I have been to see the regional education authority that runs the public media colleges. It is tendering for a 5-inch FPV quadcopter on which students learn fast acrobatic flying and filming. It wants about 200 craft a year, delivered built and tuned, without batteries.

The colleges already own these, and will not change them:
- Six-cell packs, 22.2 V and 240 g, with XT60 plugs.
- Radio sets on 915 MHz and 2.4 GHz.
- Goggles tied to one digital video system. Its camera is 20 mm wide, with two M2 screws on each side, 13 mm apart. Its transmitter measures 33.5 x 33.5 x 13 mm, has four M2 screws on a 25.5 mm square, runs hot, and feeds two screw-on SMA antennas.

Spares are bought by open competition, so the common patterns are compulsory: motors on four M3 screws on a 16 mm circle, circuit boards on M3 screws on a 30.5 mm square, and propellers with a 5 mm bore. Each college keeps its own spares cupboard and wants as few kinds of spare in it as possible.

What the craft must do:
- Give 17 N of thrust at each rotor at full throttle.
- Weigh no more than 480 g without its pack.
- Lie in a case compartment of 340 x 310 mm with propellers and antennas fitted, whichever way the blades point.
- Let the camera be set on the ground anywhere from level to 30 degrees up.
- Survive a drop of 1 m on to grass with its pack on. Students crash several times a day.
- Have a broken arm changed at the field with hand tools and no soldering.
- Report its position, so that a lost craft can be found.

They fly outdoors in dry weather only, from mown grass and gravel. Expect dust and cut grass everywhere.

# The design

With its 240 g pack and my mass budget of 430 g, the craft weighs 670 g. Hover then takes 0.67 x 9.81 / 4 = 1.6 N a rotor. Full throttle gives 4 x 17 = 68 N, about 10 g, so the pack presses on its seat with roughly 25 N. A fall from 1 m brings 0.67 x 9.81 x 1 = 6.6 J. Flight loads set the plates, and crashes set everything that sticks out.

**Four rotors and a clear view**

The propellers sweep 129.6 mm. I set the motors 175 mm apart across the craft and 141.4 mm fore and aft, which leaves 11.8 mm between front and rear discs. A square layout on the same 225 mm diagonal would give a roomier 29.5 mm, but it brings the front discs inward. Seen in plan from the lens, they would start about 36 degrees off the axis; in the wide layout they start at 49. The case would allow motors 210 mm apart, but at the same angle that makes each arm about 20 mm longer, and (96/76)³ doubles its flexing.

The arms are routed from 6 mm phenolic laminate, 11 mm wide. The free length from motor to root is 76 mm, so full thrust gives 17 x 76 / 66 mm³ = 20 MPa, a fifth of the 100 MPa or so that this material bears. Stiffness is the harder question. At 7 GPa the tip rises 17 x 76³ / (3 x 7,000 x 198) = 1.8 mm. Carbon laminate would be several times stiffer, but it conducts, and the receiver's antennas lie directly under the rear arms. Aluminium conducts too, weighs about twice as much, and stays bent after a crash. I take the insulating arm, and its flex has to prove itself in flight.

**A board where the arms want to cross**

The boards want the middle of the craft, and so do the arms. If the arms crossed there, the boards would stand on top of the joint, 9 mm higher, and the pack with them. Instead the arm roots meet in pairs, ahead of the boards and behind them. The speed controller lies between the pairs at arm height, with 1 mm to each.

Each pair is held between the 3 mm base plate and a 3 mm clamp plate. Two M3 screws hold each arm. Prying about the root's inner end, full thrust pulls them with 17 x 98 / 14.5 = 115 N together. The arm is flat with plain through holes, so turned over it serves the other hand, and one spare fits all four corners.

A 2 mm top plate carries the pack, on 25 mm posts at nose and tail and 16 mm posts on the clamp plates. The strap passes under it, 1.4 mm above the screw ends of the board stack, which leaves room for the plate to sag about 1 mm at full thrust.

**Drive**

The motors are bought 2207 outrunners of 1,800 rpm/V, driving the propellers directly. On 22.2 V they run free at 39,960 rpm. The 30,000 rpm I want under load needs 16.7 V, which leaves 5.5 V for losses. At 0.0053 N m an ampere, 19 A gives 0.10 N m steady and 35 A gives 0.19 N m in bursts.

An ideal disc of 0.0132 m² needs 394 W for 17 N. The motor's peak is 35 x 0.0053 x 3,142 = 583 W, so the propeller must be 68% efficient. That is demanding for this size, and only a thrust stand will settle it. Thrust pulls the shaft upward, against an O-ring, a washer and a 2.5 mm screw at its foot: 17 N on a stress area of about 3.4 mm² is 5 MPa.

Each motor stands on four 2 mm aluminium spacers set in a foam pad. The screws tighten on metal there, and their ends stop 1.2 mm short of the windings.

**Camera, tail and things that hit the ground**

The camera hangs between two cheeks on its upper screws. The lower screws run in curved slots whose ends set 0 and 35 degrees. At 10 g, its 16 g acting at most 12 mm from the pivot gives up to 19 N mm. Two lower screws at 100 N each, with friction of 0.2 and a 13 mm radius, hold 520 N mm.

At the tail, one mount grips two posts. It carries both video antennas, one level and one raised 60 degrees, and a shelf for the receiver. The shelf stands on two small feet, 1.5 mm above the hot transmitter, and the plate and foam below the transmitter are open for air. The GPS sits on top at the tail, behind the pack, facing the sky.

The craft stands on four guards under the motors, which also wrap the arm tips. A bumper covers the nose.

**Making 200 a year**

Plates and arms are drilled and routed from sheet, so they stay flat, with rounded inside corners. The posts are turned from 6061-T6 aluminium and knurled. There are ten printed shapes, and moulds for ten shapes make little sense at this volume, so they are printed in PA12 powder. Their sleeves carry small ribs that crush on the knurls. Each bites only 0.05 mm, less than powder printing varies, so trial prints have to set the bite. PA12 is tough but not soft, so it passes on more shock than a rubbery material would.

**Wiring**

Three wires run on top of each arm under tape to the speed controller. Two 4.2 mm battery leads run back along the sides, outside the strap, and a clip on each side cover takes their pull off the board. On the flight controller, the 12 V video socket is the only 6-way. The GPS lead has a 7-way plug there, 7.64 mm wide against a 6.6 mm mouth, so that end cannot be pushed into 12 V; the 6-way plug at its other end could be, and so could the receiver's 4-way. The 12 V socket needs a type that takes neither.

**Assembly and the broken arm**

I build upward from the base plate: stack screws, arms, clamp plates, posts and motors. The two boards, transmitter, camera set and tail mount follow. The top plate comes next, then GPS, plug, pad and strap. The propellers go on last, after the motor directions and the motor stop are checked.

To change an arm, cut its tape and take out the four motor screws and the two root screws from below, with pliers on the nut and the post above. Full sleeves on the side covers would hide the front posts, so the covers are cut away round the top 4.8 mm of each post, where long-nose pliers grip the knurl. Ease the neighbouring arm's screws and slide the broken one out sideways, since a front arm has only 0.5 mm to the capacitor ahead of it. The top plate and all solder joints stay as they are. A rear arm also needs its antenna holder taped back on.

**Check against the brief**

- Thrust of 17 N a rotor: to be tested, for the reason above; if it falls short, the motor or propeller must change.
- Mass of 480 g: not shown. The 430 g is a budget; pieces, wires, solder and board components have to be added up, and the first craft gets weighed.
- Case of 340 x 310 mm: met, at 305 x 279 mm over swept blades and the level antenna.
- Camera from level to 30 degrees: met, 0 to 35.
- Drop of 1 m: to be tested, also on one arm, which stores only 0.4 J before it reaches 100 MPa; if it breaks, it needs thicker laminate.
- Arm change without soldering: met. At the front the pliers have 4.8 mm of height and (11.6 - 5.5) / 2 = 3 mm on each side of the post, which takes slim long-nose tips.
- Few kinds of spare: met for arms, with one kind; propellers, posts, cheeks and side covers need two, and the M3 screws come in four lengths but, by material and thread lock, six kinds, where four would do. The 10 and 18 mm screws also serve where 8 and 16 mm would reach, which would make six lengths.
- Common patterns and the colleges' own equipment: met, with 16, 30.5 and 25.5 mm screw patterns, propellers for M5 shafts, a 20 mm camera bay and an XT60.
- Transmitter's heat: to be measured there and at the receiver; if too high, the gap between them must grow.
- Position: the GPS is fitted; reception, and the report by radio, to be tested.
- Dust and cut grass: to be tested. Boards and windings are open to the air, which suits dry weather only; the boards need lacquer against damp cuttings.

These weak spots stay open:
- With about 50 g at its tip, an arm rings near 70 Hz, and I tune the flight controller's filters round that before delivery. If control then turns sluggish, the arm has to be thicker.
- Four motors can draw up to 76 A at 19 A each, and up to 140 A at full throttle, through a plug rated at 60 A, so hard flying has to come in bursts. I set the flight controller to end each burst by easing the throttle back to 60 A; how long a burst the plug bears, and how soon the next, has to be measured.
- There is no fuse or switch; pulling the plug is the only isolation, even from a short in a crash; whether that is enough, the authority has to say. A fuse that opened in flight would drop the craft, so the first power-up after building or repair goes through a current limiter instead, and each college needs one with XT60 plugs, which the model still lacks. I set the flight controller to stop the motors at a radio switch or a lost signal.
- The GPS module's compass sits about 26 mm from the battery leads. At 76 A the pair makes roughly 160 microtesla there, three times the earth's field, so I rely on it for position and not for heading.
- The lens stands above the bumper, and a branch can reach it, so it needs a clear cover.

The two burst times are still missing from the throttle limit, and the model that follows doesn't have them. They hold up its release until they are measured.

design.py (build123d, millimetres) builds the pieces and their assembly, and ends with product, the parts list, where each made piece names the folder of its shop programs. Its other words: bodies: what moves as one, the first standing still; joins: how the copies of a body hold; joints: a tree, each at 0 in the pose drawn; holds_by: the pair that keeps a setting, or hand, or load; stops: copies that meet at the end of a range; cables: drawn only; order: each copy with the way it comes from, and how far; show: about six seconds of the product at work; in_place: wound, tied or threaded where it sits; carries: the load of its use; yearly: how many are made in a year; spec: the ratings, loads, sizes and flows of such a product; drives: what moves each axis; tools: tool points with their payload; balances: it walks, flies, swims or balances. Part 1 of 2:

FILE: design.py
"""5-inch FPV quadcopter. The nose points to -y, the craft's left side to +x."""
import functools
from math import cos, degrees, hypot, radians, sin

from build123d import *


# ---- Layout. Places are those of the left side; the right side mirrors them.
MOTOR_X, MOTOR_Y = 87.5, 70.7
ARM_ANGLE = 28.4  # from the x axis
BASE_Z, BASE_T, ARM_T, CLAMP_T, TOP_T = 6, 3, 6, 3, 2
LONG_POST = 25
ARM_Z = BASE_Z + BASE_T
CLAMP_Z = ARM_Z + ARM_T
CLAMP_TOP = CLAMP_Z + CLAMP_T
TOP_Z = ARM_Z + LONG_POST
DECK_Z = TOP_Z + TOP_T
SHORT_POST = TOP_Z - CLAMP_TOP
NOSE_POST, MID_POST, TAIL_POST = (15.8, -69.8), (10.2, 35.7), (9.5, 89.5)
ARM_BOLT = (18.3, 26.5)
M3_CLEAR, M2_CLEAR, HEAD_CLEAR = 3.2, 2.2, 6.2
M3_PRINTED, M2_PRINTED = 3.4, 2.4

BASE_OUTLINE = [(12.5, -85, 5), (19.5, -76.5, 4), (21.5, -66, 4), (14.5, -60, 4), (14.5, -41, 4), (23.2, -31, 4), (23.2, -23, 4), (18, -18.5, 4),
                (18, 18.5, 4), (23.2, 23, 4), (23.2, 31, 4), (15, 41, 4), (16.8, 48, 4), (16.8, 75, 2), (18, 78, 2), (18, 84, 2), (14, 86.5, 2), (14, 94.5, 4)]
BASE_WINDOWS = [[(4, -9, 2), (4, 9, 2)], [(7, 55, 2), (7, 75, 2)]]
TOP_OUTLINE = [(6, -62, 2), (10.4, -66, 2), (12.6, -74.5, 2), (15.4, -77.5, 2), (19.8, -72.5, 4), (20.8, -65, 4), (15.2, -58, 3), (15.2, -40, 2), (16.5, -37.5, 2),
               (15.8, -30, 2), (13, -27, 2), (13, 28, 2), (15.5, 31, 2), (16.4, 39.5, 2), (11.8, 46, 3), (10, 69, 3), (15.4, 78, 2), (13.6, 94, 4)]
DECK_SLOT_X, DECK_SLOT_Y, DECK_SLOT = 5.1, -47, (3.2, 15, 1.3)
DECK_HOLE_Y, DECK_HOLE_D = 46.5, 9.5
LEAD_WINDOW = [(5.8, 54, 2.5), (5, 72, 2.5)]
ROOT_R, ROOT_Y, ROOT_GAP = 4.5, (22, 31.5), 0.2  # the arm roots meet in pairs
CLAMP_NOTCH, CLAMP_BRIDGE_Y = [(7, 28.5, 3), (9.5, ROOT_Y[0], 1)], 36.5  # lets the battery leads and the harness pass
ARM_W = 11
ARM_HEAD = [(-14.2, ARM_W / 2, 3), (-12.6, 8.5, 3), (-10.5, 12.3, 3), (-5.5, 12.3, 3), (0, 9.8, 3), (5.5, 12.3, 3), (10.5, 12.3, 3), (13, 8.3, 2), (21, 6.2, 20), (27.8, 1.6, 2)]
TIP_HOLE_X, TIP_HOLE_D, SHAFT_RELIEF = 15.2, 5, 7

# ---- Posts
POST_D, POST_WAIST, POST_KNURL, POST_CHAMFER, POST_THREAD = 5.5, 4.6, 5, 0.3, 8.5
SLEEVE_BORE, SLEEVE_R = POST_D + 0.5, 4.1
RIB_R, RIB_BITE = 0.5, 0.1  # crush ribs in the sleeves bite the knurls

# ---- Motor 2207, heights from its mounting face
MOTOR_PAD_T, MOTOR_PAD_W, MOTOR_PAD_R = 3, 22.4, 3.2  # foam is drawn as cut
SPACER_D, SPACER_H = 6, 2  # in the pad's holes: the screws tighten on them and stop 1.2 short of the windings
MOTOR_Z = CLAMP_Z + SPACER_H
MOTOR_PCD = 16  # the 2207's "16 x 16": four M3 on a 16 mm circle
FOOT_D, LUG_W, LUG_T, TUBE_R = 24, 6.4, 3, 5.3
BELL_R, BELL_Z, BELL_WALL, SEAT_R, SEAT_Z, SHAFT_TOP = 14.25, 3.3, 0.85, 5.5, 19, 32.2
STATOR_R, STATOR_Z, STATOR_H, SLOTS, POLES, AIR_GAP, MAGNET_T = 11, 6, 7, 12, 14, 0.2, 1.5
BEARING_D, BEARING_BORE, BEARING_W, BEARING_Z = 9, 4, 4, (2.6, 10.2)  # 684ZZ
SHAFT_FOOT, COLLAR_Z, COLLAR_T = 1.6, BEARING_Z[1] + BEARING_W, 0.8  # the bell sits on the shaft's collar

# ---- Propeller 5.1 x 3.6 inch. Rows: radius, leading edge (y, z), trailing edge (y, z), thickness
HUB_R, HUB_H, HUB_BORE, NUT_RELIEF = 6.5, 6.5, 5.1, 6.1  # for an M5 shaft and its flanged nut
BLADES, BLADE_EDGE, BLADE_CAMBER = 3, 0.25, 0.04
BLADE = [(3, 4.5, 5, -5, 1.2, 5.6), (5.5, 4.6, 5.8, -5.6, 0.6, 5.6), (8, 4.7, 7.3, -5.6, 0.3, 4.6), (11.5, 5.6, 9.6, -5.3, 0.3, 3.3), (16.5, 7.3, 10.8, -5, 0.4, 2.3), (23, 9, 10, -4.6, 1, 1.7),
         (33, 10, 8.4, -3.6, 2.2, 1.2), (45, 10, 7, -2, 3.2, 0.9), (55, 9, 6.3, -0.8, 3.9, 0.7), (61, 7.4, 5.9, -0.3, 4.3, 0.6), (64.7, 3.4, 5.3, 0, 4.7, 0.5)]
BLADE_FRONT, BLADE_REAR = 95, 25

FIT, LEAD_IN = 0.3, 0.3
GUARD_FLOOR, GUARD_WALL = 1, 2.2
GUARD_SCREW_Z = ARM_Z - GUARD_FLOOR
SKID_TOP = [(26, 1.5), (21, 5), (12.5, 8), (6, 9.6), (-9, 9.6), (-12.2, 6)]
SKID_FOOT = [(5, 0.8), (4.4, 2), (3.4, 3), (2, 3.4), (-1.5, 3.4), (-3, 2)]
SKID_T = 2  # under the base plate
BUMPER_TOP, BUMPER_REAR = 17, -76.5
BUMPER_OUTLINE = [(15, -91.3, 6), (23.2, -83.5, 8), (23.2, BUMPER_REAR, 0)]
CHEEK_T, CHEEK_STEP, CHEEK_EYE, COVER_T, COVER_Z = 3, 0.7, (8, 2.5), 2, 19.3
CHEEK_PROFILE = [(-82.5, ARM_Z, 0), (-82.5, 18, 8), (-76, TOP_Z, 3), (-54, TOP_Z, 0), (-54, ARM_Z, 0)]
CHEEK_FLARE = [(13, -81), (16.8, -74.5), (16.8, -71), (13, -68)]
TAIL_W, TAIL_WALL, TAIL_BRIDGE, SMA_PANEL = 10.8, 5.5, 3, 2.5
AERIALS = [((114.5, 21), 0), ((108.3, 32), 60)]  # seat (y, z) and rise of each video antenna
TAIL_END = AERIALS[0][0][0]
TAIL_PROFILE = [(TAIL_END, 27), (TAIL_END, 15.5), (110.5, 10), (103.7, 6.5), (100, 9.5), (97, ARM_Z), (85, ARM_Z), (85, TOP_Z), (99, TOP_Z)]  # closed by the upper seat
TAIL_WINDOW = [(TAIL_END - TAIL_WALL, 16), (106, 13), (102, 12), (96, 12.5), (96, 31), (99.5, 31)]
GPS_Y, GPS_W, GPS_BOARD_H, PATCH_W, PATCH_H = 89.5, 19, 3.5, 18, 4
GPS_SEAT, GPS_FIT, GPS_WALL, GPS_WALL_H, GPS_SCREW_SEAT = 3.5, 0.2, 1, 9.5, 1.5
BARB, BARB_W = 0.35, 3
DIPOLE_X, DIPOLE_Z, STEM_D, STEM_END, DIPOLE_HUB_D = -42, 5.3, 4.6, -12, 4.8  # along the rear arm
SHORT_DIPOLE_X, HOLDER_SPAN, HOLDER_Z, HOLDER_FLOOR = 8, (-9, 13.5), 1.2, 2.5
JAW_T, JAW_BITE, JAW_THROAT, JAW_SLIT, TONGUE_T = 0.9, 0.1, 4, 0.6, 1.6
CLIP_AT, CLIP_LEAN, CLIP_W, CLIP_WALL = (11.1, -27.4, 26.5), 45, 3, 1.2  # on the cover's sleeve, for the battery lead
PLIER_W, PLIER_H = 11.6, 4.8  # the cover is cut away round the short post's top knurl, for pliers

# ---- Camera, about its upper screws
CAMERA_Y, CAMERA_Z, CAMERA_TILT, TILT_RANGE = -62.5, 29, 20, (0, 35)
CAMERA_W, LENS_Z, LENS_Y, LENS_D, CAMERA_BACK = 20, -6, -17.5, 16, 7
LOCK_SCREW = (5, -12)
CAMERA_SCREW_X = (CAMERA_W / 2 + CHEEK_T + 1, CAMERA_W / 2 + CHEEK_T)  # seats of the upper and the lower screw

# ---- Stack: M3 on a 30.5 mm square
STACK, BOARD_T, BOARD_HOLE, NUT_H = 30.5, 1.6, 4, 2.4
GROMMET_D, GROMMET_FREE, GROMMET_SHORT, GROMMET_LONG = 6, 8, 1.2, 4.7  # the long ends as the lock nuts squeeze them
GROMMET_H = GROMMET_SHORT + BOARD_T + GROMMET_LONG
GROMMET_Z = ARM_Z + NUT_H
ESC_Z = GROMMET_Z + GROMMET_SHORT
FC_Z = GROMMET_Z + GROMMET_H + GROMMET_LONG
ESC_SIZE, FC_SIZE, BOARD_R = (39, 42), (39, 39), 3
PHASE_X, PHASE_PITCH, PHASE_TAB, PHASE_HOLE, ESC_EDGE = 19.6, 4.9, 3.8, 2.2, 22
PHASE_Y = [(k - 2.5) * PHASE_PITCH for k in range(6)]
BATTERY_PAD, BATTERY_HOLE, CAPACITOR_PAD, CAPACITOR_HOLE = (5.5, -16.8), 4.3, (1.4, -19.4), 1.3
SH_DEPTH, SH_H, SH_PITCH, SH_PLUG_OUT, PLUG_TRAVEL = 4.25, 2.9, 1, 2, 4.2  # JST SH
# Sockets: ways, middle of the mouth (x, y), heading of the mouth. The 12 V video socket is the board's only 6-way, and too narrow for the 7-way plugs of 5 V
FC_EDGE = FC_SIZE[0] / 2 - 0.7
FC_SOCKETS = {"led": (4, FC_EDGE, -8, 0), "receiver": (4, FC_EDGE, 0, 0), "spare": (4, FC_EDGE, 8, 0), "front": (7, 6.5, -FC_EDGE, -90),
              "video": (6, 6.5, FC_EDGE, 90), "gps": (7, -4, FC_EDGE, 90), "esc": (8, -4.5, FC_EDGE, 90)}
TOP_SOCKET = "gps"  # the others hang under the board
ESC_SOCKET = (8, 0, 16.4, 90)
USB_MOUTH, USB_SIZE = -FC_SIZE[0] / 2, (7.35, 8.94, 3.2)  # USB-C on the right side

# ---- Bought units and pads
VTX_Y, VTX_W, VTX_H, VTX_HOLES = 64.8, 33.5, 13, 25.5  # M2 on a 25.5 mm square
VTX_PAD_T, FOAM_SQUEEZE = 1.5, 1 / 3
VTX_Z = ARM_Z + VTX_PAD_T * (1 - FOAM_SQUEEZE)
RECEIVER_Y, RECEIVER, RECEIVER_CAN, COAX_SEAT = 65.5, (22, 23, 1), (19, 10, 1.4), 0.4
SHELF_GAP, SHELF_T = 1.5, 1.2  # air passes between the hot transmitter and the receiver's shelf
SHELF_Z = VTX_Z + VTX_H + SHELF_GAP
CAPACITOR_AT, CAPACITOR_D, CAPACITOR_L = (0.2, -47), 12.5, 25
TIE_W, TIE_T = 2.5, 0.9
BATTERY_MAT = (25, 63, 3)
PLUG_AT, PLUG_LEAN, PLUG_SIZE, PLUG_PITCH = (0, 68.8, 57.3), 20, (15.8, 8.2, 16), 7.2  # XT60
SMA_D, SMA_AF, SMA_NUT_H, SMA_OUT, SMA_DEPTH = 6.35, 8, 2.6, 8.5, 5.4  # SMA, 1/4-36: 5.9 of barrel stay free, and the antenna seats on its end
AERIAL_L, AERIAL_D = 28.8, 13.8
STRAP_Y, STRAP_W, STRAP_T = -4, 20, 1.6
BUCKLE_AT, BUCKLE_SLOPE, BUCKLE_BARS, BUCKLE_BAR_D = (-24, 70.8), 24, 11, 2.4
STRAP_UNDER = TOP_Z - STRAP_T / 2
STRAP_LOOP = [(-43, 62.5, 7), (-41.5, 49.5, 10), (-22, 38, 40), (-14, STRAP_UNDER, 8), (15.2, STRAP_UNDER, 4), (19.8, 43, 13), (17, 56.8, 18), (3, 69.2, 32), (-12, 73.3, 14)]
STRAP_FLAP = [(-19, 74.3, 0), (-11.8, 74.6, 15), (3.6, 70.4, 33), (18.2, 57.5, 19), (19.9, 48.9, 0)]
FLAP_END = 51
WRAP_X, WRAP_L, WRAP_T, WRAP_RISE = (-61, -21.5), 10, 0.3, 1.8
PHASE_D, LEAD_D, SIGNAL_D = 1.6, 4.2, 0.7  # 20, 12 and 30 AWG

ON_FLOOR = (Align.CENTER, Align.CENTER, Align.MIN)
HANGING = (Align.CENTER, Align.CENTER, Align.MAX)


def both_sides(*places):
    return [(side * x, y) for x, y in places for side in (1, -1)]


def four_corners(place):
    """Front left, front right, rear left, rear right."""
    return both_sides((place[0], -place[1]), place)


def turned(x, y, angle):
    return x * cos(radians(angle)) - y * sin(radians(angle)), x * sin(radians(angle)) + y * cos(radians(angle))


def on_arm(x, y):
    """A place of the craft, seen from the rear left arm."""
    return turned(x - MOTOR_X, y - MOTOR_Y, -ARM_ANGLE)


def from_arm(along, across, z):
    x, y = turned(along, across, ARM_ANGLE)
    return MOTOR_X + x, MOTOR_Y + y, z


def outline(corners, about=None):
    """A face through corners (x, y, radius); with about, they are one half of it, mirrored about that axis."""
    corners = [(*c, 0)[:3] for c in corners]
    if about:
        corners += [(-x, y, r) if about == "y" else (x, -y, r) for x, y, r in reversed(corners)]
    if sum(a[0] * b[1] - a[1] * b[0] for a, b in zip(corners, corners[1:] + corners[:1])) < 0:
        corners.reverse()
    with BuildSketch(mode=Mode.PRIVATE) as face:
        Polygon(*[c[:2] for c in corners], align=None)
        for x, y, radius in corners:
            if radius:
                fillet(face.vertices().sort_by_distance((x, y, 0))[0], radius)
    return face.sketch


def turned_part(profile):
    """A solid of revolution about z from corners (r, z, radius)."""
    with BuildPart(mode=Mode.PRIVATE) as part:
        with BuildSketch(Plane.XZ):
            add(outline(profile))
        revolve(axis=Axis.Z)
    return part.part


def ring(outer, bore, height):
    with BuildPart(mode=Mode.PRIVATE) as part:
        Cylinder(outer / 2, height, align=ON_FLOOR)
        Cylinder(bore / 2, height, align=ON_FLOOR, mode=Mode.SUBTRACT)
    return part.part


def lead_in(bore):
    """The chamfer at a bore's lower mouth."""
    return turned_part([(0, 0), (bore / 2 + LEAD_IN, 0), (bore / 2 - LEAD_IN, 2 * LEAD_IN), (0, 2 * LEAD_IN)])


def ribbed_bore():
    """The section of a sleeve's bore, with four ribs that are crushed on the post."""
    with BuildSketch(mode=Mode.PRIVATE) as bore:
        Circle(SLEEVE_BORE / 2)
        with PolarLocations((POST_D - RIB_BITE) / 2 + RIB_R, 4):
            Circle(RIB_R, mode=Mode.SUBTRACT)
    return bore.sketch


STACK_PLACES = four_corners((STACK / 2, STACK / 2))
MOTOR_PLACES = four_corners(turned(MOTOR_PCD / 2, 0, 45))
VTX_PLACES = four_corners((VTX_HOLES / 2, VTX_HOLES / 2))
TIE_SLOTS = [(CAPACITOR_AT[0], CAPACITOR_AT[1] + way * (CAPACITOR_D + TIE_T) / 2) for way in (1, -1)]


# ---------------------------------------------------------------- Phenolic plates and arms
def make_base_plate():
    with BuildPart() as plate:
        with BuildSketch():
            add(outline(BASE_OUTLINE, "y"))
            for window in BASE_WINDOWS:
                add(outline(window, "y"), mode=Mode.SUBTRACT)
            with Locations(TIE_SLOTS):
                SlotOverall(6, 3, mode=Mode.SUBTRACT)  # for the capacitor's tie
            with Locations(both_sides(NOSE_POST, TAIL_POST) + four_corners(MID_POST) + four_corners(ARM_BOLT) + STACK_PLACES):
                Circle(M3_CLEAR / 2, mode=Mode.SUBTRACT)
            with Locations((0, VTX_Y)), Locations(VTX_PLACES):
                Circle(M2_CLEAR / 2, mode=Mode.SUBTRACT)
        extrude(amount=BASE_T)
    return plate.part


def make_top_plate():
    with BuildPart() as plate:
        with BuildSketch():
            add(outline(TOP_OUTLINE, "y"))
            add(outline(LEAD_WINDOW, "y"), mode=Mode.SUBTRACT)
            with Locations(both_sides((DECK_SLOT_X, DECK_SLOT_Y))):
                RectangleRounded(*DECK_SLOT, mode=Mode.SUBTRACT)
            with Locations((0, DECK_HOLE_Y)):
                Circle(DECK_HOLE_D / 2, mode=Mode.SUBTRACT)
            with Locations(both_sides(NOSE_POST, TAIL_POST) + four_corners(MID_POST)):
                Circle(M3_CLEAR / 2, mode=Mode.SUBTRACT)
        extrude(amount=TOP_T)
    return plate.part


def root_corners():
    """The edge that arm root and clamp plate share, round the bolt and round the post."""
    (bolt_x, _), (post_x, post_y) = ARM_BOLT, MID_POST
    return [(bolt_x + ROOT_R, ROOT_Y[0], ROOT_R)], [(post_x + 2.5, post_y + ROOT_R, 4), (post_x - 3.5, post_y + ROOT_R, 3)]


def make_clamp_plate():
    round_bolt, round_post = root_corners()
    with BuildPart() as plate:
        with BuildSketch():
            add(outline(CLAMP_NOTCH + round_bolt + [(ARM_BOLT[0] + ROOT_R, ARM_BOLT[1] + 3.5, 4)] + round_post + [(3, CLAMP_BRIDGE_Y, 3)], "y"))
            with Locations(both_sides(ARM_BOLT, MID_POST)):
                Circle(M3_CLEAR / 2, mode=Mode.SUBTRACT)
        extrude(amount=CLAMP_T)
    return plate.part


def make_arm():
    """About the motor's axis, x outward. Turned over, the same arm serves the other hand."""
    round_bolt, round_post = root_corners()
    root = [(*on_arm(x, y), r) for x, y, r in round_post + [(ROOT_GAP / 2, ROOT_Y[1], 1), (ROOT_GAP / 2, ROOT_Y[0], 1)] + round_bolt]
    head = [(x, -y, r) for x, y, r in ARM_HEAD] + ARM_HEAD[::-1]
    with BuildPart() as arm:
        with BuildSketch():
            add(outline(head + [(on_arm(*MID_POST)[0] + 9, ARM_W / 2, 4)] + root + [(on_arm(*ARM_BOLT)[0] + 6.2, -ARM_W / 2, 2)]))
            with Locations(MOTOR_PLACES + [on_arm(*ARM_BOLT), on_arm(*MID_POST)]):
                Circle(M3_CLEAR / 2, mode=Mode.SUBTRACT)
            Circle(SHAFT_RELIEF / 2, mode=Mode.SUBTRACT)
            with Locations((TIP_HOLE_X, 0)):
                Circle(TIP_HOLE_D / 2, mode=Mode.SUBTRACT)
        extrude(amount=ARM_T)
    return arm.part


# ---------------------------------------------------------------- Posts
def post(length):
    """Knurled at both ends, waisted between them, tapped M3."""
    r, waist, c = POST_D / 2, POST_WAIST / 2, POST_CHAMFER
    half = [(r - c, 0), (r, c), (r, POST_KNURL), (waist, POST_KNURL + 2 * (r - waist))]
    with BuildPart() as part:
        add(turned_part([(1.25, 0)] + half + [(x, length - z) for x, z in reversed(half)] + [(1.25, length)]))
        Cylinder(1.5, POST_THREAD, align=ON_FLOOR, mode=Mode.SUBTRACT)
        with Locations((0, 0, length)):
            Cylinder(1.5, POST_THREAD, align=HANGING, mode=Mode.SUBTRACT)
    return part.part


def make_long_post():
    return post(LONG_POST)


def make_short_post():
    return post(SHORT_POST)


# ---------------------------------------------------------------- Bought propellers
def blade_section(radius, lead_y, lead_z, trail_y, trail_z, thickness):
    """A cambered foil with a round nose and a thin trailing edge."""
    nose, chord = Vector(radius, lead_y, lead_z), Vector(0, trail_y - lead_y, trail_z - lead_z)
    up = chord.normalized().cross(Vector(1, 0, 0))
    foil = [(0.03, 0.48), (0.12, 0.82), (0.35, 1), (0.6, 0.85), (0.82, 0.47), (1, 0)]
    back, face = ([nose + chord * s + up * (BLADE_CAMBER * chord.length * 4 * s * (1 - s) + way * (BLADE_EDGE + full * (thickness - BLADE_EDGE)) / 2) for s, full in foil] for way in (1, -1))
    knots = [s ** 0.5 for s, _ in foil]
    return Wire([Edge.make_spline(back[::-1] + [nose] + face, parameters=[-k for k in knots[::-1]] + [0] + knots), Edge.make_line(face[-1], back[-1])])


@functools.cache
def make_propeller_ccw():
    """The blades swell into the hub, and lie along their own pull."""
    blade = Solid.make_loft([blade_section(*row) for row in BLADE])
    with BuildPart() as propeller:
        Cylinder(HUB_R, HUB_H, align=ON_FLOOR)
        with PolarLocations(0, BLADES):
            add(blade)
        Cylinder(HUB_BORE / 2, HUB_H, align=ON_FLOOR, mode=Mode.SUBTRACT)
        with Locations((0, 0, HUB_H)):
            Cylinder(NUT_RELIEF, HUB_H, align=ON_FLOOR, mode=Mode.SUBTRACT)
    return propeller.part


def make_propeller_cw():
    with BuildPart() as propeller:
        add(make_propeller_ccw())
        mirror(about=Plane.XZ, mode=Mode.REPLACE)
    return propeller.part


# ---------------------------------------------------------------- Printed pieces
def make_arm_guard():
    """A faceted skid under the motor, with a rim round the arm's point."""
    floor_z, shoulder = GUARD_SCREW_Z, ARM_HEAD[-3][0]
    inside = [(x + FIT * (k > 0), y + FIT, r) for k, (x, y, r) in enumerate([(shoulder, ARM_HEAD[-3][1], 0)] + ARM_HEAD[-2:])]
    outside = [(shoulder + 0.4, inside[0][1] + GUARD_WALL, 0.8), (inside[1][0] + 1, inside[1][1] + GUARD_WALL, 20), (inside[2][0] + GUARD_WALL, inside[2][1] + 1.2, 3)]
    with BuildPart() as guard:
        with BuildSketch():
            add(outline(SKID_FOOT, "x"))
        with BuildSketch(Plane.XY.offset(floor_z)):
            add(outline(SKID_TOP, "x"))
        loft(ruled=True)
        with BuildSketch(Plane.XY.offset(floor_z)):
            add(outline([(*ARM_HEAD[1][:2], 0)] + ARM_HEAD[2:], "x"))
        extrude(amount=GUARD_FLOOR)
        for z, bevel in ((floor_z, 1.5), (ARM_Z, 0)):
            with BuildSketch(Plane.XY.offset(z)):
                add(outline([(x - bevel * (k == 2), y - bevel * (1 if k < 2 else 0.5), r) for k, (x, y, r) in enumerate(outside)], "x"))
        loft(ruled=True)
        with BuildSketch(Plane.XY.offset(ARM_Z)):
            add(outline(outside, "x"))
            add(outline([(shoulder - 1, inside[0][1] + 0.3, 0)] + inside[1:], "x"), mode=Mode.SUBTRACT)
        extrude(amount=ARM_T)
        chamfer(guard.edges().group_by(Axis.Z)[-1], 0.5)
        with Locations((0, 0, GUARD_SCREW_Z)), Locations(MOTOR_PLACES):
            Cylinder(HEAD_CLEAR / 2, GUARD_SCREW_Z, align=HANGING, mode=Mode.SUBTRACT)
            Cylinder(M3_PRINTED / 2, ARM_Z, align=ON_FLOOR, mode=Mode.SUBTRACT)
        with Locations((0, 0, ARM_Z)):
            Cone(1.5, SHAFT_RELIEF / 2, 6, align=HANGING, mode=Mode.SUBTRACT)  # hollow under the shaft
    return guard.part


def make_nose_bumper():
    floor_z, (nose, cheek) = BASE_Z - SKID_T, BASE_OUTLINE[:2]
    with BuildPart() as bumper:
        with BuildSketch(Plane.XY.offset(floor_z)):
            add(outline(BUMPER_OUTLINE, "y"))
        extrude(amount=BUMPER_TOP - floor_z)
        chamfer([e for e in bumper.edges().group_by(Axis.Z)[0] if e.center().Y < BUMPER_REAR - 0.1], 0.9)
        with BuildSketch(Plane.XY.offset(BASE_Z)):
            add(outline([(nose[0] + FIT, nose[1] - FIT, nose[2]), (cheek[0] + 2 * FIT, cheek[1] - FIT, 0), (cheek[0] + 2 * FIT, cheek[1] + 1, 0)], "y"))
        extrude(amount=BUMPER_TOP, mode=Mode.SUBTRACT)
        chamfer([e for e in bumper.edges().group_by(Axis.Z)[-1] if e.center().Y < BUMPER_REAR - 0.1], 0.9)
        with BuildSketch(Plane.XY.offset(floor_z)):
            add(outline([(21.5, BUMPER_REAR - 1, 0), (21.5, NOSE_POST[1] + 5.5, 5), (10.5, NOSE_POST[1] + 5.5, 4), (8, BUMPER_REAR + 1, 2)], "y"))
        extrude(amount=SKID_T)
        with Locations(both_sides(NOSE_POST)):
            Cylinder(M3_PRINTED / 2, BUMPER_TOP, align=ON_FLOOR, mode=Mode.SUBTRACT)
    return bumper.part


def make_tail_skid():
    x, y = TAIL_POST
    with BuildPart() as skid:
        with BuildSketch():
            add(outline([(x + 6, y - 5.5, 3), (x + 6, y + 3, 3), (x + 2, y + 6.5, 3), (x - 5, y + 6.5, 2), (x - 7, y + 3, 1)], "y"))
            with Locations(both_sides(TAIL_POST)):
                Circle(M3_PRINTED / 2, mode=Mode.SUBTRACT)
        extrude(amount=SKID_T)
    return skid.part


def lock_screw_at(tilt):
    y, z = turned(*LOCK_SCREW, -tilt)
    return CAMERA_Y + y, CAMERA_Z + z


@functools.cache
def make_left_cheek():
    """Stands between the plates; its eye and its hook grip the nose post. The curved slot sets the camera's range."""
    side, play = Plane.YZ.offset(CAMERA_W / 2), degrees((M2_PRINTED - 2) / 2 / hypot(*LOCK_SCREW))
    with BuildPart() as cheek:
        with BuildSketch(Plane.XY.offset(ARM_Z)):
            add(outline(CHEEK_FLARE))
            with Locations((CAMERA_W / 2, CAMERA_Y)):
                Rectangle(CHEEK_T, 50, align=(Align.MIN, Align.CENTER))
        extrude(amount=LONG_POST)
        with BuildSketch(side):
            add(outline(CHEEK_PROFILE))
            with Locations((CAMERA_Y, CAMERA_Z)):
                Circle(M2_PRINTED / 2, mode=Mode.SUBTRACT)
            with BuildLine(mode=Mode.PRIVATE) as path:
                ThreePointArc(*[lock_screw_at(t) for t in (TILT_RANGE[0] + play, CAMERA_TILT, TILT_RANGE[1] - play)])
            SlotArc(path.edge(), M2_PRINTED, mode=Mode.SUBTRACT)
        extrude(amount=10, mode=Mode.INTERSECT)
        with BuildSketch(side.offset(CHEEK_T - CHEEK_STEP)):  # the step along the front edge
            with Locations((NOSE_POST[1], ARM_Z)):
                Rectangle(20, LONG_POST, align=(Align.MAX, Align.MIN))
            add(outline([(y + CHEEK_STEP, z, r) for y, z, r in CHEEK_PROFILE]), mode=Mode.SUBTRACT)
        extrude(amount=10, mode=Mode.SUBTRACT)
        with Locations((*NOSE_POST, ARM_Z)):
            Cylinder(CHEEK_EYE[0] / 2, CHEEK_EYE[1], align=ON_FLOOR)
        with BuildSketch(Plane.XY.offset(ARM_Z)), Locations(NOSE_POST):
            add(ribbed_bore())
        extrude(amount=LONG_POST, mode=Mode.SUBTRACT)
        with Locations((*NOSE_POST, ARM_Z)):
            add(lead_in(SLEEVE_BORE), mode=Mode.SUBTRACT)
    return cheek.part


@functools.cache
def make_left_cover():
    """Closes the nose bay. Its sleeve grips the short post's lower knurl and leaves the upper one to the pliers, and its clip takes the pull of the battery lead off the board."""
    inner, front, (x, y) = CAMERA_W / 2 + CHEEK_T, NOSE_POST[1] + 3.2, (MID_POST[0], -MID_POST[1])
    clip_r = (LEAD_D - RIB_BITE) / 2
    with BuildPart() as cover:
        with BuildSketch(Plane.XY.offset(COVER_Z)):
            add(outline([(inner, front), (inner + COVER_T, front), (inner + COVER_T, y + 1.5, 1), (x, y + 1.5), (x, y - 2), (inner, y - 6)]))
        extrude(amount=TOP_Z - COVER_Z)
        with BuildSketch(Plane(Pos(CLIP_AT) * Rot(0, CLIP_LEAN, 0))):
            Circle(clip_r + CLIP_WALL)
            Rectangle(LEAD_D, CLIP_AT[1] - y, align=(Align.CENTER, Align.MAX))
            Circle(clip_r, mode=Mode.SUBTRACT)
            add(outline([(0.36 * LEAD_D, 0), (0.36 * LEAD_D, 2), (LEAD_D / 2, LEAD_D)], "y"), mode=Mode.SUBTRACT)
        extrude(amount=CLIP_W / 2, both=True)
        with Locations((x, y, CLAMP_TOP)):
            Cylinder(SLEEVE_R, SHORT_POST, align=ON_FLOOR)
        with BuildSketch(Plane.XY.offset(CLAMP_TOP)), Locations((x, y)):
            add(ribbed_bore())
        extrude(amount=SHORT_POST, mode=Mode.SUBTRACT)
        with Locations((x, y, CLAMP_TOP)):
            add(lead_in(SLEEVE_BORE), mode=Mode.SUBTRACT)
        with Locations((x, y, TOP_Z)):
            Box(PLIER_W, PLIER_W, PLIER_H, align=HANGING, mode=Mode.SUBTRACT)
        with Locations(Plane.YZ.offset(inner + COVER_T)), Locations((CAMERA_Y, CAMERA_Z)):
            CounterBoreHole(M2_PRINTED / 2, 2.2, inner + COVER_T - CAMERA_SCREW_X[0], COVER_T)
    return cover.part


def other_hand(left):
    with BuildPart() as right:
        add(left)
        mirror(about=Plane.YZ, mode=Mode.REPLACE)
    return right.part


def make_right_cheek():
    return other_hand(make_left_cheek())


def make_right_cover():
    return other_hand(make_left_cover())


AERIAL_PLACES = [Pos(0, y, z) * Rot(rise - 90, 0, 0) for (y, z), rise in AERIALS]


def make_tail_mount():
    """Two sleeves grip the tail posts. They carry an open frame with a seat for each SMA socket, and the receiver's shelf."""
    (x, y), (seat, rise) = TAIL_POST, AERIALS[1]
    shelf_x, shelf_y = RECEIVER[0] / 2, RECEIVER_Y - RECEIVER[1] / 2
    def on_seat(depth, *spans):
        return [tuple(a + b for a, b in zip(seat, turned(-depth, span, rise))) for span in spans]
    with BuildPart() as mount:
        with BuildSketch():
            add(outline([(x + SLEEVE_R, y - SLEEVE_R, SLEEVE_R - 0.1), (x + SLEEVE_R, y + 3, 4), (TAIL_W / 2, y + 11.5, 3), (TAIL_W / 2, y + 30, 0)], "y"))
        extrude(amount=DECK_Z)
        with BuildSketch(Plane.YZ):
            add(outline(TAIL_PROFILE + on_seat(0, 6, -5)))
            add(outline(TAIL_WINDOW + on_seat(TAIL_WALL, 5, -4)), mode=Mode.SUBTRACT)
        extrude(amount=20, both=True, mode=Mode.INTERSECT)
        with Locations((0, y, ARM_Z + TAIL_BRIDGE + 1)):
            Box(2 * (x - SLEEVE_R), 14, LONG_POST - 2 * TAIL_BRIDGE - 1, align=ON_FLOOR, mode=Mode.SUBTRACT)
        with BuildSketch(Plane.XY.offset(SHELF_Z)):
            add(outline([(shelf_x, shelf_y, 1.5), (shelf_x, y), (x - SLEEVE_R + 1, y), (x - SLEEVE_R + 1, RECEIVER_Y + 7, 2)], "y"))
        extrude(amount=SHELF_T)
        with Locations([(*place, SHELF_Z) for place in both_sides((shelf_x - 3, shelf_y + 3))]):
            Cone(0.8, 1.5, SHELF_GAP, align=HANGING)  # the shelf's feet
        with BuildSketch(Plane.XY.offset(ARM_Z)), Locations(both_sides(TAIL_POST)):
            add(ribbed_bore())
        extrude(amount=LONG_POST, mode=Mode.SUBTRACT)
        with Locations([(*place, ARM_Z) for place in both_sides(TAIL_POST)]):
            add(lead_in(SLEEVE_BORE), mode=Mode.SUBTRACT)
        with Locations(AERIAL_PLACES):
            Cylinder(SMA_D / 2 + 0.25, 2 * TAIL_WALL, mode=Mode.SUBTRACT)
        with BuildSketch(*[Plane(place).offset(-SMA_PANEL) for place in AERIAL_PLACES]):
            RegularPolygon(SMA_AF / 2 + 0.25, 6, major_radius=False, rotation=30)  # keeps the socket from turning
        extrude(amount=SMA_PANEL - TAIL_WALL - 1, mode=Mode.SUBTRACT)
    return mount.part


def make_gps_holder():
    """A tray, open toward the nose for the plug. The GPS snaps in under three barbs, and lifts out by its front edge to bare the screws."""
    inside = GPS_W / 2 + GPS_FIT
    half, boss, catch = inside + GPS_WALL, HEAD_CLEAR / 2 + 1, GPS_SEAT + GPS_BOARD_H
    barb = [(0.5, catch - 2 * GPS_FIT), (0, catch - 2 * GPS_FIT), (-GPS_FIT - BARB, catch + 2 * BARB), (0, GPS_WALL_H), (0.5, GPS_WALL_H)]
    barb_y = GPS_Y - GPS_W / 2 + BARB_W / 2
    with BuildPart() as holder:
        with BuildSketch():
            add(outline([(half, GPS_Y - half, 0.8), (half, GPS_Y + half, 1.2)], "y"))
            with Locations(both_sides(TAIL_POST)):
                RegularPolygon(boss, 8, major_radius=False, rotation=22.5)
        extrude(amount=GPS_WALL_H)
        with BuildSketch():
            with Locations((0, GPS_Y)):
                Rectangle(2 * inside, 2 * inside)
            with Locations((0, GPS_Y - half)):
                Rectangle(GPS_W - 3, 4 * GPS_WALL)
        extrude(amount=GPS_WALL_H, mode=Mode.SUBTRACT)
        with Locations((0, GPS_Y)):  # the floor meets the walls only at the bosses, so that they can spring
            Box(2 * inside, 2 * boss - 0.4, GPS_SEAT, align=ON_FLOOR)
            Box(GPS_W - 5, GPS_W - 2, GPS_SEAT, align=ON_FLOOR)
        with BuildSketch(*[Plane(Pos(x, y) * Rot(0, 0, heading) * Rot(90, 0, 0)) for x, y, heading in ((inside, barb_y, 0), (0, GPS_Y + inside, 90), (-inside, barb_y, 180))]):
            add(outline(barb))
        extrude(amount=BARB_W / 2, both=True)
        with Locations((0, 0, GPS_WALL_H)), Locations(both_sides(TAIL_POST)):
            CounterBoreHole(M3_PRINTED / 2, HEAD_CLEAR / 2, GPS_WALL_H - GPS_SCREW_SEAT)
    return holder.part


def make_antenna_holder():
    """About the long dipole. The stem snaps from above into two thin jaws, and the antenna's body is shut between cradle and arm. A tongue at each end lies under the arm's tape."""
    start, end = HOLDER_SPAN
    low, high, stem, hub = HOLDER_Z - DIPOLE_Z, ARM_Z - DIPOLE_Z, STEM_D / 2, DIPOLE_HUB_D / 2
    tip = [x + way * WRAP_L / 2 - DIPOLE_X for x, way in zip(WRAP_X, (-1, 1))]
    slit, under = stem + JAW_T + JAW_SLIT, high - TONGUE_T
    with BuildPart() as holder:
        with BuildSketch(Plane.XZ):
            add(outline([(tip[0], high), (tip[0], under), (start, under, 1), (start, low, 1), (end - 3, low), (end, low + 2.5), (end, under, 1), (tip[1], under), (tip[1], high)]))
            with Locations((-hub - FIT, low + HOLDER_FLOOR)):
                RectangleRounded(SHORT_DIPOLE_X + STEM_D, 2 * high + STEM_D, 1, align=(Align.MIN, Align.MIN), mode=Mode.SUBTRACT)
            Circle(hub, mode=Mode.SUBTRACT)
        extrude(amount=ARM_W / 2, both=True)
        with BuildSketch(Plane.YZ.offset(start)):  # the jaws
            Circle(slit)
            add(outline([(slit, 0), (slit, high)], "y"))
            Circle(stem + JAW_T, mode=Mode.SUBTRACT)
            add(outline([(0, 0), (-3, low), (3, low)]), mode=Mode.SUBTRACT)
            Circle(stem - JAW_BITE / 2)
            add(outline([(JAW_THROAT / 2, 0), (JAW_THROAT / 2, 1.2), (stem + 0.2, 2), (slit, 2), (slit, high)], "y"))
        extrude(amount=-start, mode=Mode.SUBTRACT)
        with Locations((start, 0, high)):
            Box(start - STEM_END + FIT, 2 * slit, high, align=(Align.MAX, Align.CENTER, Align.MAX), mode=Mode.SUBTRACT)
        with BuildSketch(Plane.YZ):  # the stem's other end drops into an open seat
            Circle(stem)
            add(outline([(stem, 0), (stem + FIT, high)], "y"))
        extrude(amount=end - 2, mode=Mode.SUBTRACT)
    return holder.part


# ---------------------------------------------------------------- Pads
def make_motor_pad():
    with BuildPart() as pad:
        with BuildSketch():
            RectangleRounded(MOTOR_PAD_W, MOTOR_PAD_W, MOTOR_PAD_R)
            Circle(SHAFT_RELIEF / 2, mode=Mode.SUBTRACT)
            with Locations(MOTOR_PLACES):
                Circle(SPACER_D / 2, mode=Mode.SUBTRACT)
        extrude(amount=MOTOR_PAD_T)
    return pad.part


def make_motor_spacer():
    return ring(SPACER_D, M3_CLEAR, SPACER_H)


def make_transmitter_pad():
    with BuildPart() as pad:
        with BuildSketch():
            RectangleRounded(VTX_W - 1, VTX_W - 1, 3)
            RectangleRounded(18, 22, 3, mode=Mode.SUBTRACT)  # lets air reach the case
            with Locations(VTX_PLACES):
                Circle(M2_CLEAR / 2, mode=Mode.SUBTRACT)
        extrude(amount=VTX_PAD_T)
    return pad.part


def make_battery_pad():
    with BuildPart() as pad:
        with BuildSketch():
            RectangleRounded(*BATTERY_MAT[:2], 0.8)
        extrude(amount=BATTERY_MAT[2])
    return pad.part


# ---------------------------------------------------------------- Boards
def make_speed_controller():
    with BuildPart() as board:
        with BuildSketch():
            RectangleRounded(*ESC_SIZE, BOARD_R)
            with Locations([(0, y) for y in PHASE_Y]):
                RectangleRounded(2 * ESC_EDGE, PHASE_TAB, 1)
            fillet([v for v in vertices() if abs(abs(v.X) - ESC_SIZE[0] / 2) < 0.01 and abs(v.Y) < STACK / 2], 0.52)
            with Locations(STACK_PLACES):
                Circle(BOARD_HOLE / 2, mode=Mode.SUBTRACT)
            with Locations(both_sides(*[(PHASE_X, y) for y in PHASE_Y])):
                Circle(PHASE_HOLE / 2, mode=Mode.SUBTRACT)
            with Locations(both_sides(BATTERY_PAD)):
                Circle(BATTERY_HOLE / 2, mode=Mode.SUBTRACT)
            with Locations(both_sides(CAPACITOR_PAD)):
                Circle(CAPACITOR_HOLE / 2, mode=Mode.SUBTRACT)
        extrude(amount=BOARD_T)
    return board.part


def make_flight_controller():
    with BuildPart() as board:
        with BuildSketch():
            RectangleRounded(*FC_SIZE, BOARD_R)
            with Locations(STACK_PLACES):
                Circle(BOARD_HOLE / 2, mode=Mode.SUBTRACT)
        extrude(amount=BOARD_T)
    return board.part


def make_grommet():
    r, neck = GROMMET_D / 2, BOARD_HOLE / 2
    return turned_part([(1.55, 0), (r, 0, 0.6), (r, GROMMET_SHORT), (neck, GROMMET_SHORT), (neck, GROMMET_SHORT + BOARD_T), (r, GROMMET_SHORT + BOARD_T), (r, GROMMET_FREE, 0.4), (1.55, GROMMET_FREE)])


def make_socket(ways):
    """JST SH, side entry: the mouth at the origin looks along +x."""
    with BuildPart() as socket:
        Box(SH_DEPTH, ways * SH_PITCH + 2, SH_H, align=(Align.MAX, Align.CENTER, Align.CENTER))
        Box(6, ways * SH_PITCH + 0.6, 1.8, mode=Mode.SUBTRACT)
        with Locations((0, 0, 0.9)):
            Box(6, 1, 0.6, mode=Mode.SUBTRACT)  # keyway
    return socket.part


def make_plug(ways):
    with BuildPart() as plug:
        Box(3, ways * SH_PITCH + 0.64, 1.84, align=(Align.MAX, Align.CENTER, Align.CENTER))
        with Locations((0, 0, 0.9)):
            Box(3, 0.9, 0.5, align=(Align.MAX, Align.CENTER, Align.CENTER))  # key
        Box(SH_PLUG_OUT, ways * SH_PITCH + 1, SH_H - 0.4, align=(Align.MIN, Align.CENTER, Align.CENTER))
    return plug.part


def make_usb_socket():
    depth, width, height = USB_SIZE
    with BuildPart() as socket:
        with BuildSketch(Plane.YZ):
            RectangleRounded(width, height, 1.2)
        extrude(amount=depth)
        with BuildSketch(Plane.YZ):
            RectangleRounded(8.34, 2.56, 1.1)  # USB-C
            Rectangle(6.7, 0.7, mode=Mode.SUBTRACT)
        extrude(amount=6.2, mode=Mode.SUBTRACT)
    return socket.part


# ---------------------------------------------------------------- The parts of the bought motor
def make_motor_base():
    low, high = BEARING_Z
    with BuildPart() as base:
        with BuildSketch():
            Circle(TUBE_R + 1.2)
            for angle in (45, -45):
                SlotOverall(FOOT_D, LUG_W, rotation=angle)
            with Locations(MOTOR_PLACES):
                Circle(1.5, mode=Mode.SUBTRACT)
        extrude(amount=LUG_T)
        Cylinder(TUBE_R + 0.6, STATOR_Z, align=ON_FLOOR)  # the stator's shoulder
        Cylinder(TUBE_R, high + BEARING_W, align=ON_FLOOR)
        Cylinder(BEARING_D / 2 - 0.6, SEAT_Z, align=ON_FLOOR, mode=Mode.SUBTRACT)  # the step between the bearings
        Cylinder(BEARING_D / 2, low + BEARING_W, align=ON_FLOOR, mode=Mode.SUBTRACT)
        with Locations((0, 0, high)):
            Cylinder(BEARING_D / 2, BEARING_W, align=ON_FLOOR, mode=Mode.SUBTRACT)
    return base.part


def make_motor_stator():
    with BuildPart() as stator:
        with BuildSketch(Plane.XY.offset(STATOR_Z)):
            Circle(STATOR_R)
            Circle(STATOR_R - 0.6, mode=Mode.SUBTRACT)
            with PolarLocations(STATOR_R, SLOTS, 180 / SLOTS):
                Rectangle(2, 1.2, mode=Mode.SUBTRACT)
            with PolarLocations(STATOR_R - 2.9, SLOTS):
                Rectangle(5, 1.6)
            Circle(TUBE_R + 1)
            Circle(TUBE_R, mode=Mode.SUBTRACT)
        extrude(amount=STATOR_H)
    return stator.part


def make_motor_windings():
    """Twelve coils, the ring of their connections, and the stub where the three leads are soldered."""
    with BuildPart() as coil:
        for radius, width, over in ((6.6, 3, 1.3), (10, 4.7, 1.9)):
            with BuildSketch(Plane.YZ.offset(radius)), Locations((0, STATOR_Z + STATOR_H / 2)):
                RectangleRounded(width, STATOR_H + 2 * over, 1.3)
        loft()
        with Locations((8, 0, STATOR_Z)):
            Box(6, 1.6, STATOR_H, align=ON_FLOOR, mode=Mode.SUBTRACT)
    with BuildPart() as windings:
        with PolarLocations(0, SLOTS):
            add(coil.part)
        with Locations((0, 0, STATOR_Z - 1.8)):
            add(ring(17, 14.6, 1.2))
        with Locations((-8.6, 0, 0.9)):
            Box(1.8, 5, 3.6, align=ON_FLOOR)
    return windings.part

def make_motor_bell():
    inner, boss = BELL_R - BELL_WALL, COLLAR_Z + COLLAR_T
    with BuildPart() as bell:
        add(turned_part([(inner - 0.4, BELL_Z), (BELL_R, BELL_Z + 0.6, 1.2), (BELL_R, SEAT_Z - 1.4, 5), (SEAT_R, SEAT_Z - 0.4), (SEAT_R, SEAT_Z), (2.5, SEAT_Z),
                         (2.5, boss), (3.6, boss), (4.4, SEAT_Z - 2.2), (inner, SEAT_Z - 2.8, 3.6), (inner, STATOR_Z - 0.5), (inner - 0.4, STATOR_Z - 0.5)]))
        with BuildSketch(Plane.XY.offset(boss)):
            with PolarLocations(0, 6):
                add(outline([(6, 1.2, 1), (13.5, 4.5, 2.8)], "x"))
            with PolarLocations(9.8, 6, 30):
                SlotOverall(6.6, 1.9)
        extrude(amount=SEAT_Z, mode=Mode.SUBTRACT)
    return bell.part


def make_motor_magnets():
    """Fourteen arc magnets in their steel flux ring."""
    bore = STATOR_R + AIR_GAP
    with BuildPart() as magnets:
        with BuildSketch(Plane.XY.offset(STATOR_Z - 0.5)):
            Circle(bore + MAGNET_T)
            with PolarLocations(bore + 1, POLES):
                Rectangle(3, 0.9, mode=Mode.SUBTRACT)
            Circle(bore, mode=Mode.SUBTRACT)
        extrude(amount=STATOR_H + 0.5)
        with Locations((0, 0, STATOR_Z - 0.5)):
            add(ring(2 * (BELL_R - BELL_WALL), 2 * (bore + MAGNET_T), STATOR_H + 0.5))
    return magnets.part


def make_motor_shaft():
    r = BEARING_BORE / 2
    return turned_part([(1.25, SHAFT_FOOT), (r, SHAFT_FOOT), (r, COLLAR_Z), (2.8, COLLAR_Z), (2.8, COLLAR_Z + COLLAR_T), (2.5, COLLAR_Z + COLLAR_T), (2.5, SHAFT_TOP - 0.4), (2.1, SHAFT_TOP),
                        (1, SHAFT_TOP), (1, SHAFT_FOOT + 5), (1.25, SHAFT_FOOT + 5)])


def make_motor_inner_ring():
    return ring(5.6, BEARING_BORE, BEARING_W)


def make_motor_outer_ring():
    return ring(BEARING_D, 5.7, BEARING_W)


def make_motor_washer():
    return ring(5.6, BEARING_BORE, 0.4)


def make_motor_o_ring():
    with BuildPart() as o_ring:
        Torus(BEARING_BORE / 2 + 0.3, 0.3)
    return o_ring.part


def make_motor_shaft_screw():
    with BuildPart() as screw:
        Cylinder(2.8, 1.3, align=HANGING)
        Cylinder(1.25, 4, align=ON_FLOOR)
        with BuildSketch(Plane.XY.offset(-1.3)):
            RegularPolygon(0.75, 6, major_radius=False)
        extrude(amount=1, mode=Mode.SUBTRACT)
    return screw.part


# ---------------------------------------------------------------- Other bought units
def make_camera():
    """Looks along -y; the origin is on its upper screws."""
    with BuildPart() as camera:
        with BuildSketch(Plane.XZ.offset(-CAMERA_BACK)):
            add(outline([(CAMERA_W / 2, -15.5, 2), (CAMERA_W / 2, 1.7, 1), (5.5, 3.5, 2)], "y"))
        extrude(amount=CAMERA_BACK + 8)
        with BuildSketch(Plane.XZ.offset(8)), Locations((0, LENS_Z)):
            RectangleRounded(CAMERA_W, 23, 8)
        extrude(amount=-LENS_Y - 8)
        chamfer(camera.faces().sort_by(Axis.Y)[0].edges(), 1)
        with BuildSketch(Plane.XZ.offset(-LENS_Y)), Locations((0, LENS_Z)):
            Circle(LENS_D / 2)
        extrude(amount=-1.5, mode=Mode.SUBTRACT)
        with BuildSketch(Plane.XZ.offset(-LENS_Y)), Locations((0, LENS_Z)):
            Circle(LENS_D / 2 + 0.6)
        extrude(amount=-0.4, mode=Mode.SUBTRACT)  # the ring round the glass
        with BuildSketch(Plane.XZ.offset(-LENS_Y - 2.4)), Locations((0, LENS_Z)):
            RectangleRounded(CAMERA_W + 1, 24, 8)
            RectangleRounded(CAMERA_W - 0.6, 22.4, 7.7, mode=Mode.SUBTRACT)
        extrude(amount=0.3, mode=Mode.SUBTRACT)  # the seam behind the bezel
        for side in (1, -1):
            with Locations([(side * CAMERA_W / 2, y, z) for y, z in ((0, 0), LOCK_SCREW)]):
                Cylinder(1, 8, rotation=(0, 90, 0), mode=Mode.SUBTRACT)
    return camera.part


def make_camera_lens():
    with BuildPart() as lens:
        with BuildSketch(Plane.XZ):
            with BuildLine():
                Polyline((0, 2.2), (0, 0), (LENS_D / 2, 0), (LENS_D / 2, 1.1))
                RadiusArc((LENS_D / 2, 1.1), (0, 2.2), -30)
            make_face()
        revolve(axis=Axis.Z)
    return lens.part


def make_transmitter():
    with BuildPart() as case:
        with BuildSketch():
            RectangleRounded(VTX_W, VTX_W, 3)
        extrude(amount=VTX_H)
        chamfer(case.edges().group_by(Axis.Z)[-1], 1.2)
        with BuildSketch(Plane.YZ), Locations((0, 7.6)), GridLocations(1.9, 0, 14, 1):
            Rectangle(1, 4.4)
        extrude(amount=VTX_W, both=True, mode=Mode.SUBTRACT)  # cooling slots
        with BuildSketch(Plane.XZ), Locations((0, 7.6)), GridLocations(21, 0, 2, 1), GridLocations(1.9, 0, 3, 1):
            Rectangle(1, 4.4)
        extrude(amount=VTX_W, both=True, mode=Mode.SUBTRACT)
        with Locations((0, 0, 7.6)):
            Box(VTX_W - 2.4, VTX_W - 2.4, 5)
        with BuildSketch(Plane.YZ.offset(VTX_W / 2)), Locations((0, 2.8)):
            SlotOverall(8.4, 2.6)  # USB-C
            Rectangle(6, 0.7, mode=Mode.SUBTRACT)
        extrude(amount=-6, mode=Mode.SUBTRACT)
        with Locations(VTX_PLACES):
            Cylinder(1, 5, align=ON_FLOOR, mode=Mode.SUBTRACT)
            with Locations((0, 0, VTX_H)):
                Cylinder(1.8, 1.6, mode=Mode.SUBTRACT)
    return case.part


def make_receiver():
    with BuildPart() as receiver:
        with BuildSketch():
            RectangleRounded(*RECEIVER[:2], 1)
        extrude(amount=RECEIVER[2])
        with Locations((0, -2.5, RECEIVER[2])):
            Box(*RECEIVER_CAN, align=ON_FLOOR)  # the radio's shield
        with Locations([(x, y - RECEIVER_Y, RECEIVER[2]) for x, y in COAX_PLUGS]):
            Box(3, 3, COAX_SEAT, align=ON_FLOOR)
            Cylinder(1, COAX_SEAT + 1.25, align=ON_FLOOR)  # U.FL
    return receiver.part


def make_coax_plug():
    with BuildPart() as plug:
        Cylinder(1.4, 2, align=ON_FLOOR)
        with Locations((0, -2, 1.2)):
            Box(1.4, 4, 1.4)
        Cylinder(0.98, 1.3, align=ON_FLOOR, mode=Mode.SUBTRACT)
    return plug.part


def make_gps_board():
    with BuildPart() as board:
        Box(GPS_W, GPS_W, GPS_BOARD_H, align=ON_FLOOR)
        with Locations((0, -GPS_W / 2)):
            Box(6 * SH_PITCH + 2, SH_DEPTH, SH_H, align=(Align.CENTER, Align.MIN, Align.MIN), mode=Mode.SUBTRACT)  # room for its socket
    return board.part


def make_gps_ceramic():
    with BuildPart() as patch:
        with BuildSketch():
            RectangleRounded(PATCH_W, PATCH_W, 1)
        extrude(amount=PATCH_H)
        chamfer(patch.edges().group_by(Axis.Z)[-1], 0.4)
    return patch.part


def make_gps_electrode():
    with BuildPart() as electrode:
        Box(PATCH_W - 3.4, PATCH_W - 3.4, 0.2, align=ON_FLOOR)
        with Locations((0, 1.5, 0.2)):
            Cone(2.4, 1.2, 0.6, align=ON_FLOOR)  # soldered feed pin
    return electrode.part


def make_sma_socket():
    """The outer face of the wall that it is fixed in lies at z = 0."""
    with BuildPart() as socket:
        with BuildSketch(Plane.XY.offset(-SMA_PANEL)):
            RegularPolygon(SMA_AF / 2, 6, major_radius=False, rotation=30)
        extrude(amount=-1.8)
        add(turned_part([(0, -SMA_PANEL - 4), (1.3, -SMA_PANEL - 4), (1.3, -SMA_PANEL), (SMA_D / 2, -SMA_PANEL), (SMA_D / 2, SMA_OUT - 0.4), (SMA_D / 2 - 0.4, SMA_OUT), (0, SMA_OUT)]))
    return socket.part


def make_sma_nut():
    with BuildPart() as sma_nut:
        add(nut(SMA_D, SMA_AF, SMA_NUT_H))
        add(ring(10, SMA_D, 0.7))
    return sma_nut.part


def make_video_antenna():
    r, mouth = AERIAL_D / 2, SMA_OUT - SMA_DEPTH
    return turned_part([(SMA_D / 2, mouth), (4.6, mouth, 0.4), (5, 9, 5), (r, 15.5, 3), (r, AERIAL_L, 0.8), (0, AERIAL_L), (0, SMA_OUT), (SMA_D / 2, SMA_OUT)])


def make_t_antenna():
    """A 915 MHz and a 2.4 GHz dipole in one moulded body, whose stem lies along x."""
    def dipole(half):
        return turned_part([(r, -z, f) for r, z, f in reversed(half)] + half)
    long = dipole([(DIPOLE_HUB_D / 2, 8, 0), (2, 18, 0.6), (0.85, 18, 0), (0.85, 71, 0), (1.7, 71, 0.6), (1.7, 81, 1.4), (0, 81, 0)])
    short = dipole([(1.5, 8, 0.4), (0.85, 8, 0), (0.85, 26, 0.4), (0, 26, 0)])
    top = ARM_Z - DIPOLE_Z
    with BuildPart() as antenna:
        with BuildSketch(Plane.YZ.offset(STEM_END)):
            Circle(STEM_D / 2)
        extrude(amount=SHORT_DIPOLE_X + 3.3 - STEM_END)
        with BuildSketch(Plane.XZ), Locations((-DIPOLE_HUB_D / 2, top)):
            RectangleRounded(SHORT_DIPOLE_X + STEM_D - 2 * FIT, ARM_Z - HOLDER_Z - HOLDER_FLOOR, 1.6, align=(Align.MIN, Align.MAX))
        extrude(amount=ARM_W / 2 - 1, both=True)
        add(long, rotation=(90, 0, 0))
        with Locations((SHORT_DIPOLE_X, 0)):
            add(short, rotation=(90, 0, 0))
    return antenna.part


def make_battery_plug():
    width, depth, height = PLUG_SIZE
    def section(wall):
        x, y = width / 2 - wall, depth / 2 - wall
        return outline([(-x, y, 0.4), (x - 2.8, y), (x, y - 2.6)], "x")
    with BuildPart() as plug:
        extrude(section(0), amount=height)
        with BuildSketch(Plane.XY.offset(height)):
            add(section(0.7))
        extrude(amount=-8, mode=Mode.SUBTRACT)
        with Locations([(-1.4, way * depth / 2, 3.8) for way in (1, -1)]):
            Box(10.5, 0.8, 5, mode=Mode.SUBTRACT)  # finger grips
        with Locations([(-1.4, way * (depth / 2 - 0.3), z) for way in (1, -1) for z in (3.8, 4.6, 5.4)]):
            Box(9.5, 0.5, 0.4)
        with GridLocations(PLUG_PITCH, 0, 2, 1):
            Cylinder(2, height, align=ON_FLOOR, mode=Mode.SUBTRACT)
    return plug.part


def make_battery_pin():
    with BuildPart() as pin:
        add(turned_part([(0, -4), (2, -4), (2, 8), (1.75, 8), (1.75, 15, 0.6), (0.9, 15), (0.9, 9), (0, 9)]))
        with Locations((0, 0, 15)), PolarLocations(0, 2, 0, 180):
            Box(4, 0.4, 8, mode=Mode.SUBTRACT)
    return pin.part


def make_lead_sleeve():
    """Heat-shrink tube over the pin's solder cup and the lead."""
    return turned_part([(2, 0), (2.5, 0), (2.4, -4), (2.7, -5.5), (2.7, -16), (LEAD_D / 2 + 0.2, -16), (LEAD_D / 2 + 0.05, -4.5), (2, -4)])


def make_capacitor():
    r, half = CAPACITOR_D / 2, CAPACITOR_L / 2
    return turned_part([(0, -half), (r, -half, 0.8), (r, 1.5 - half), (r - 0.5, 2.3 - half), (r, 3.1 - half), (r, half, 0.8), (0, half)])


def make_cable_tie():
    """Round the capacitor, whose axis is x, and under the base plate."""
    r = CAPACITOR_D / 2
    with BuildPart() as tie:
        with BuildSketch(Plane.YZ):
            for more, mode in ((TIE_T, Mode.ADD), (0, Mode.SUBTRACT)):
                add(outline([(r + more, -r - BASE_T - more, more + 0.2), (r + more, r + more, r + more - 0.01)], "y"), mode=mode)
        extrude(amount=TIE_W / 2, both=True)
        with Locations((0, 0, r + 0.3)):
            Box(4.4, 4.4, 3, align=ON_FLOOR)
    return tie.part


def make_strap():
    """Passes under the top plate, through the buckle and back on itself."""
    bars = [Vector(BUCKLE_AT) + Vector(turned(way * BUCKLE_BARS / 2, 0, BUCKLE_SLOPE)) for way in (-1, 1)]
    with BuildPart() as strap:
        with BuildSketch(Plane.XZ):
            with BuildLine():
                FilletPolyline(bars[0], *[p[:2] for p in STRAP_LOOP], bars[1], radius=[p[2] for p in STRAP_LOOP])
                offset(amount=STRAP_T / 2)
            make_face()
            with Locations(bars):
                Circle(BUCKLE_BAR_D / 2 + STRAP_T - 0.1)
        extrude(amount=STRAP_W / 2, both=True)
        with BuildPart():  # the flap
            with BuildSketch(Plane.XZ):
                with BuildLine():
                    FilletPolyline(*[p[:2] for p in STRAP_FLAP], radius=[p[2] for p in STRAP_FLAP[1:-1]])
                    offset(amount=STRAP_T * 0.75)
                make_face()
            extrude(amount=STRAP_W / 2 - 0.2, both=True)
            with BuildSketch(Plane.YZ), Locations((0, FLAP_END)):
                RectangleRounded(STRAP_W + 0.6, 60, 8, align=(Align.CENTER, Align.MIN))
            extrude(amount=50, both=True, mode=Mode.INTERSECT)
        with Locations([(p.X, 0, p.Y) for p in bars]):
            Cylinder(BUCKLE_BAR_D / 2, 2 * STRAP_W, rotation=(90, 0, 0), mode=Mode.SUBTRACT)
    return strap.part


def make_buckle():
    with BuildPart() as buckle:
        with GridLocations(0, STRAP_W + 2.8, 1, 2):
            Box(BUCKLE_BARS + 6, 2.4, 4.2)
        fillet(buckle.edges(), 1)
        with GridLocations(BUCKLE_BARS, 0, 2, 1):
            Cylinder(BUCKLE_BAR_D / 2, STRAP_W + 2, rotation=(90, 0, 0))
    return buckle.part


def make_wrap(rise=0.0, under=0.0):
    """Tape round an arm, its three wires and what lies under it; toward the motor the wires rise."""
    def section(more, up):
        top = ARM_T + PHASE_D + 0.2 + up
        return outline([(ARM_W / 2 + more, -under - more), (ARM_W / 2 + more, ARM_T + more / 2), (1.5 * PHASE_D + 0.4 + more / 2, top + more)], "y")
    with BuildPart() as wrap:
        for more, mode in ((WRAP_T, Mode.ADD), (0, Mode.SUBTRACT)):
            for x, up in ((-WRAP_L / 2, 0), (WRAP_L / 2, rise)):
                with BuildSketch(Plane.YZ.offset(x)):
                    add(section(more, up))
            loft(mode=mode)
    return wrap.part


# ---------------------------------------------------------------- Screws and nuts
def screw(d, length, head, socket):
    with BuildPart() as part:
        add(turned_part([(0, -length), (0.38 * d, -length), (d / 2, 0.12 * d - length), (d / 2, 0)] + head + [(0, head[-1][1])]))
        with BuildSketch(Plane.XY.offset(head[-1][1])):
            RegularPolygon(socket / 2, 6, major_radius=False)
        extrude(amount=-1, mode=Mode.SUBTRACT)
    return part.part


def make_button_screw(length):
    return screw(3, length, [(2.85, 0), (2.85, 0.25), (2.4, 1.3, 1.8), (1.2, 1.65)], 2)
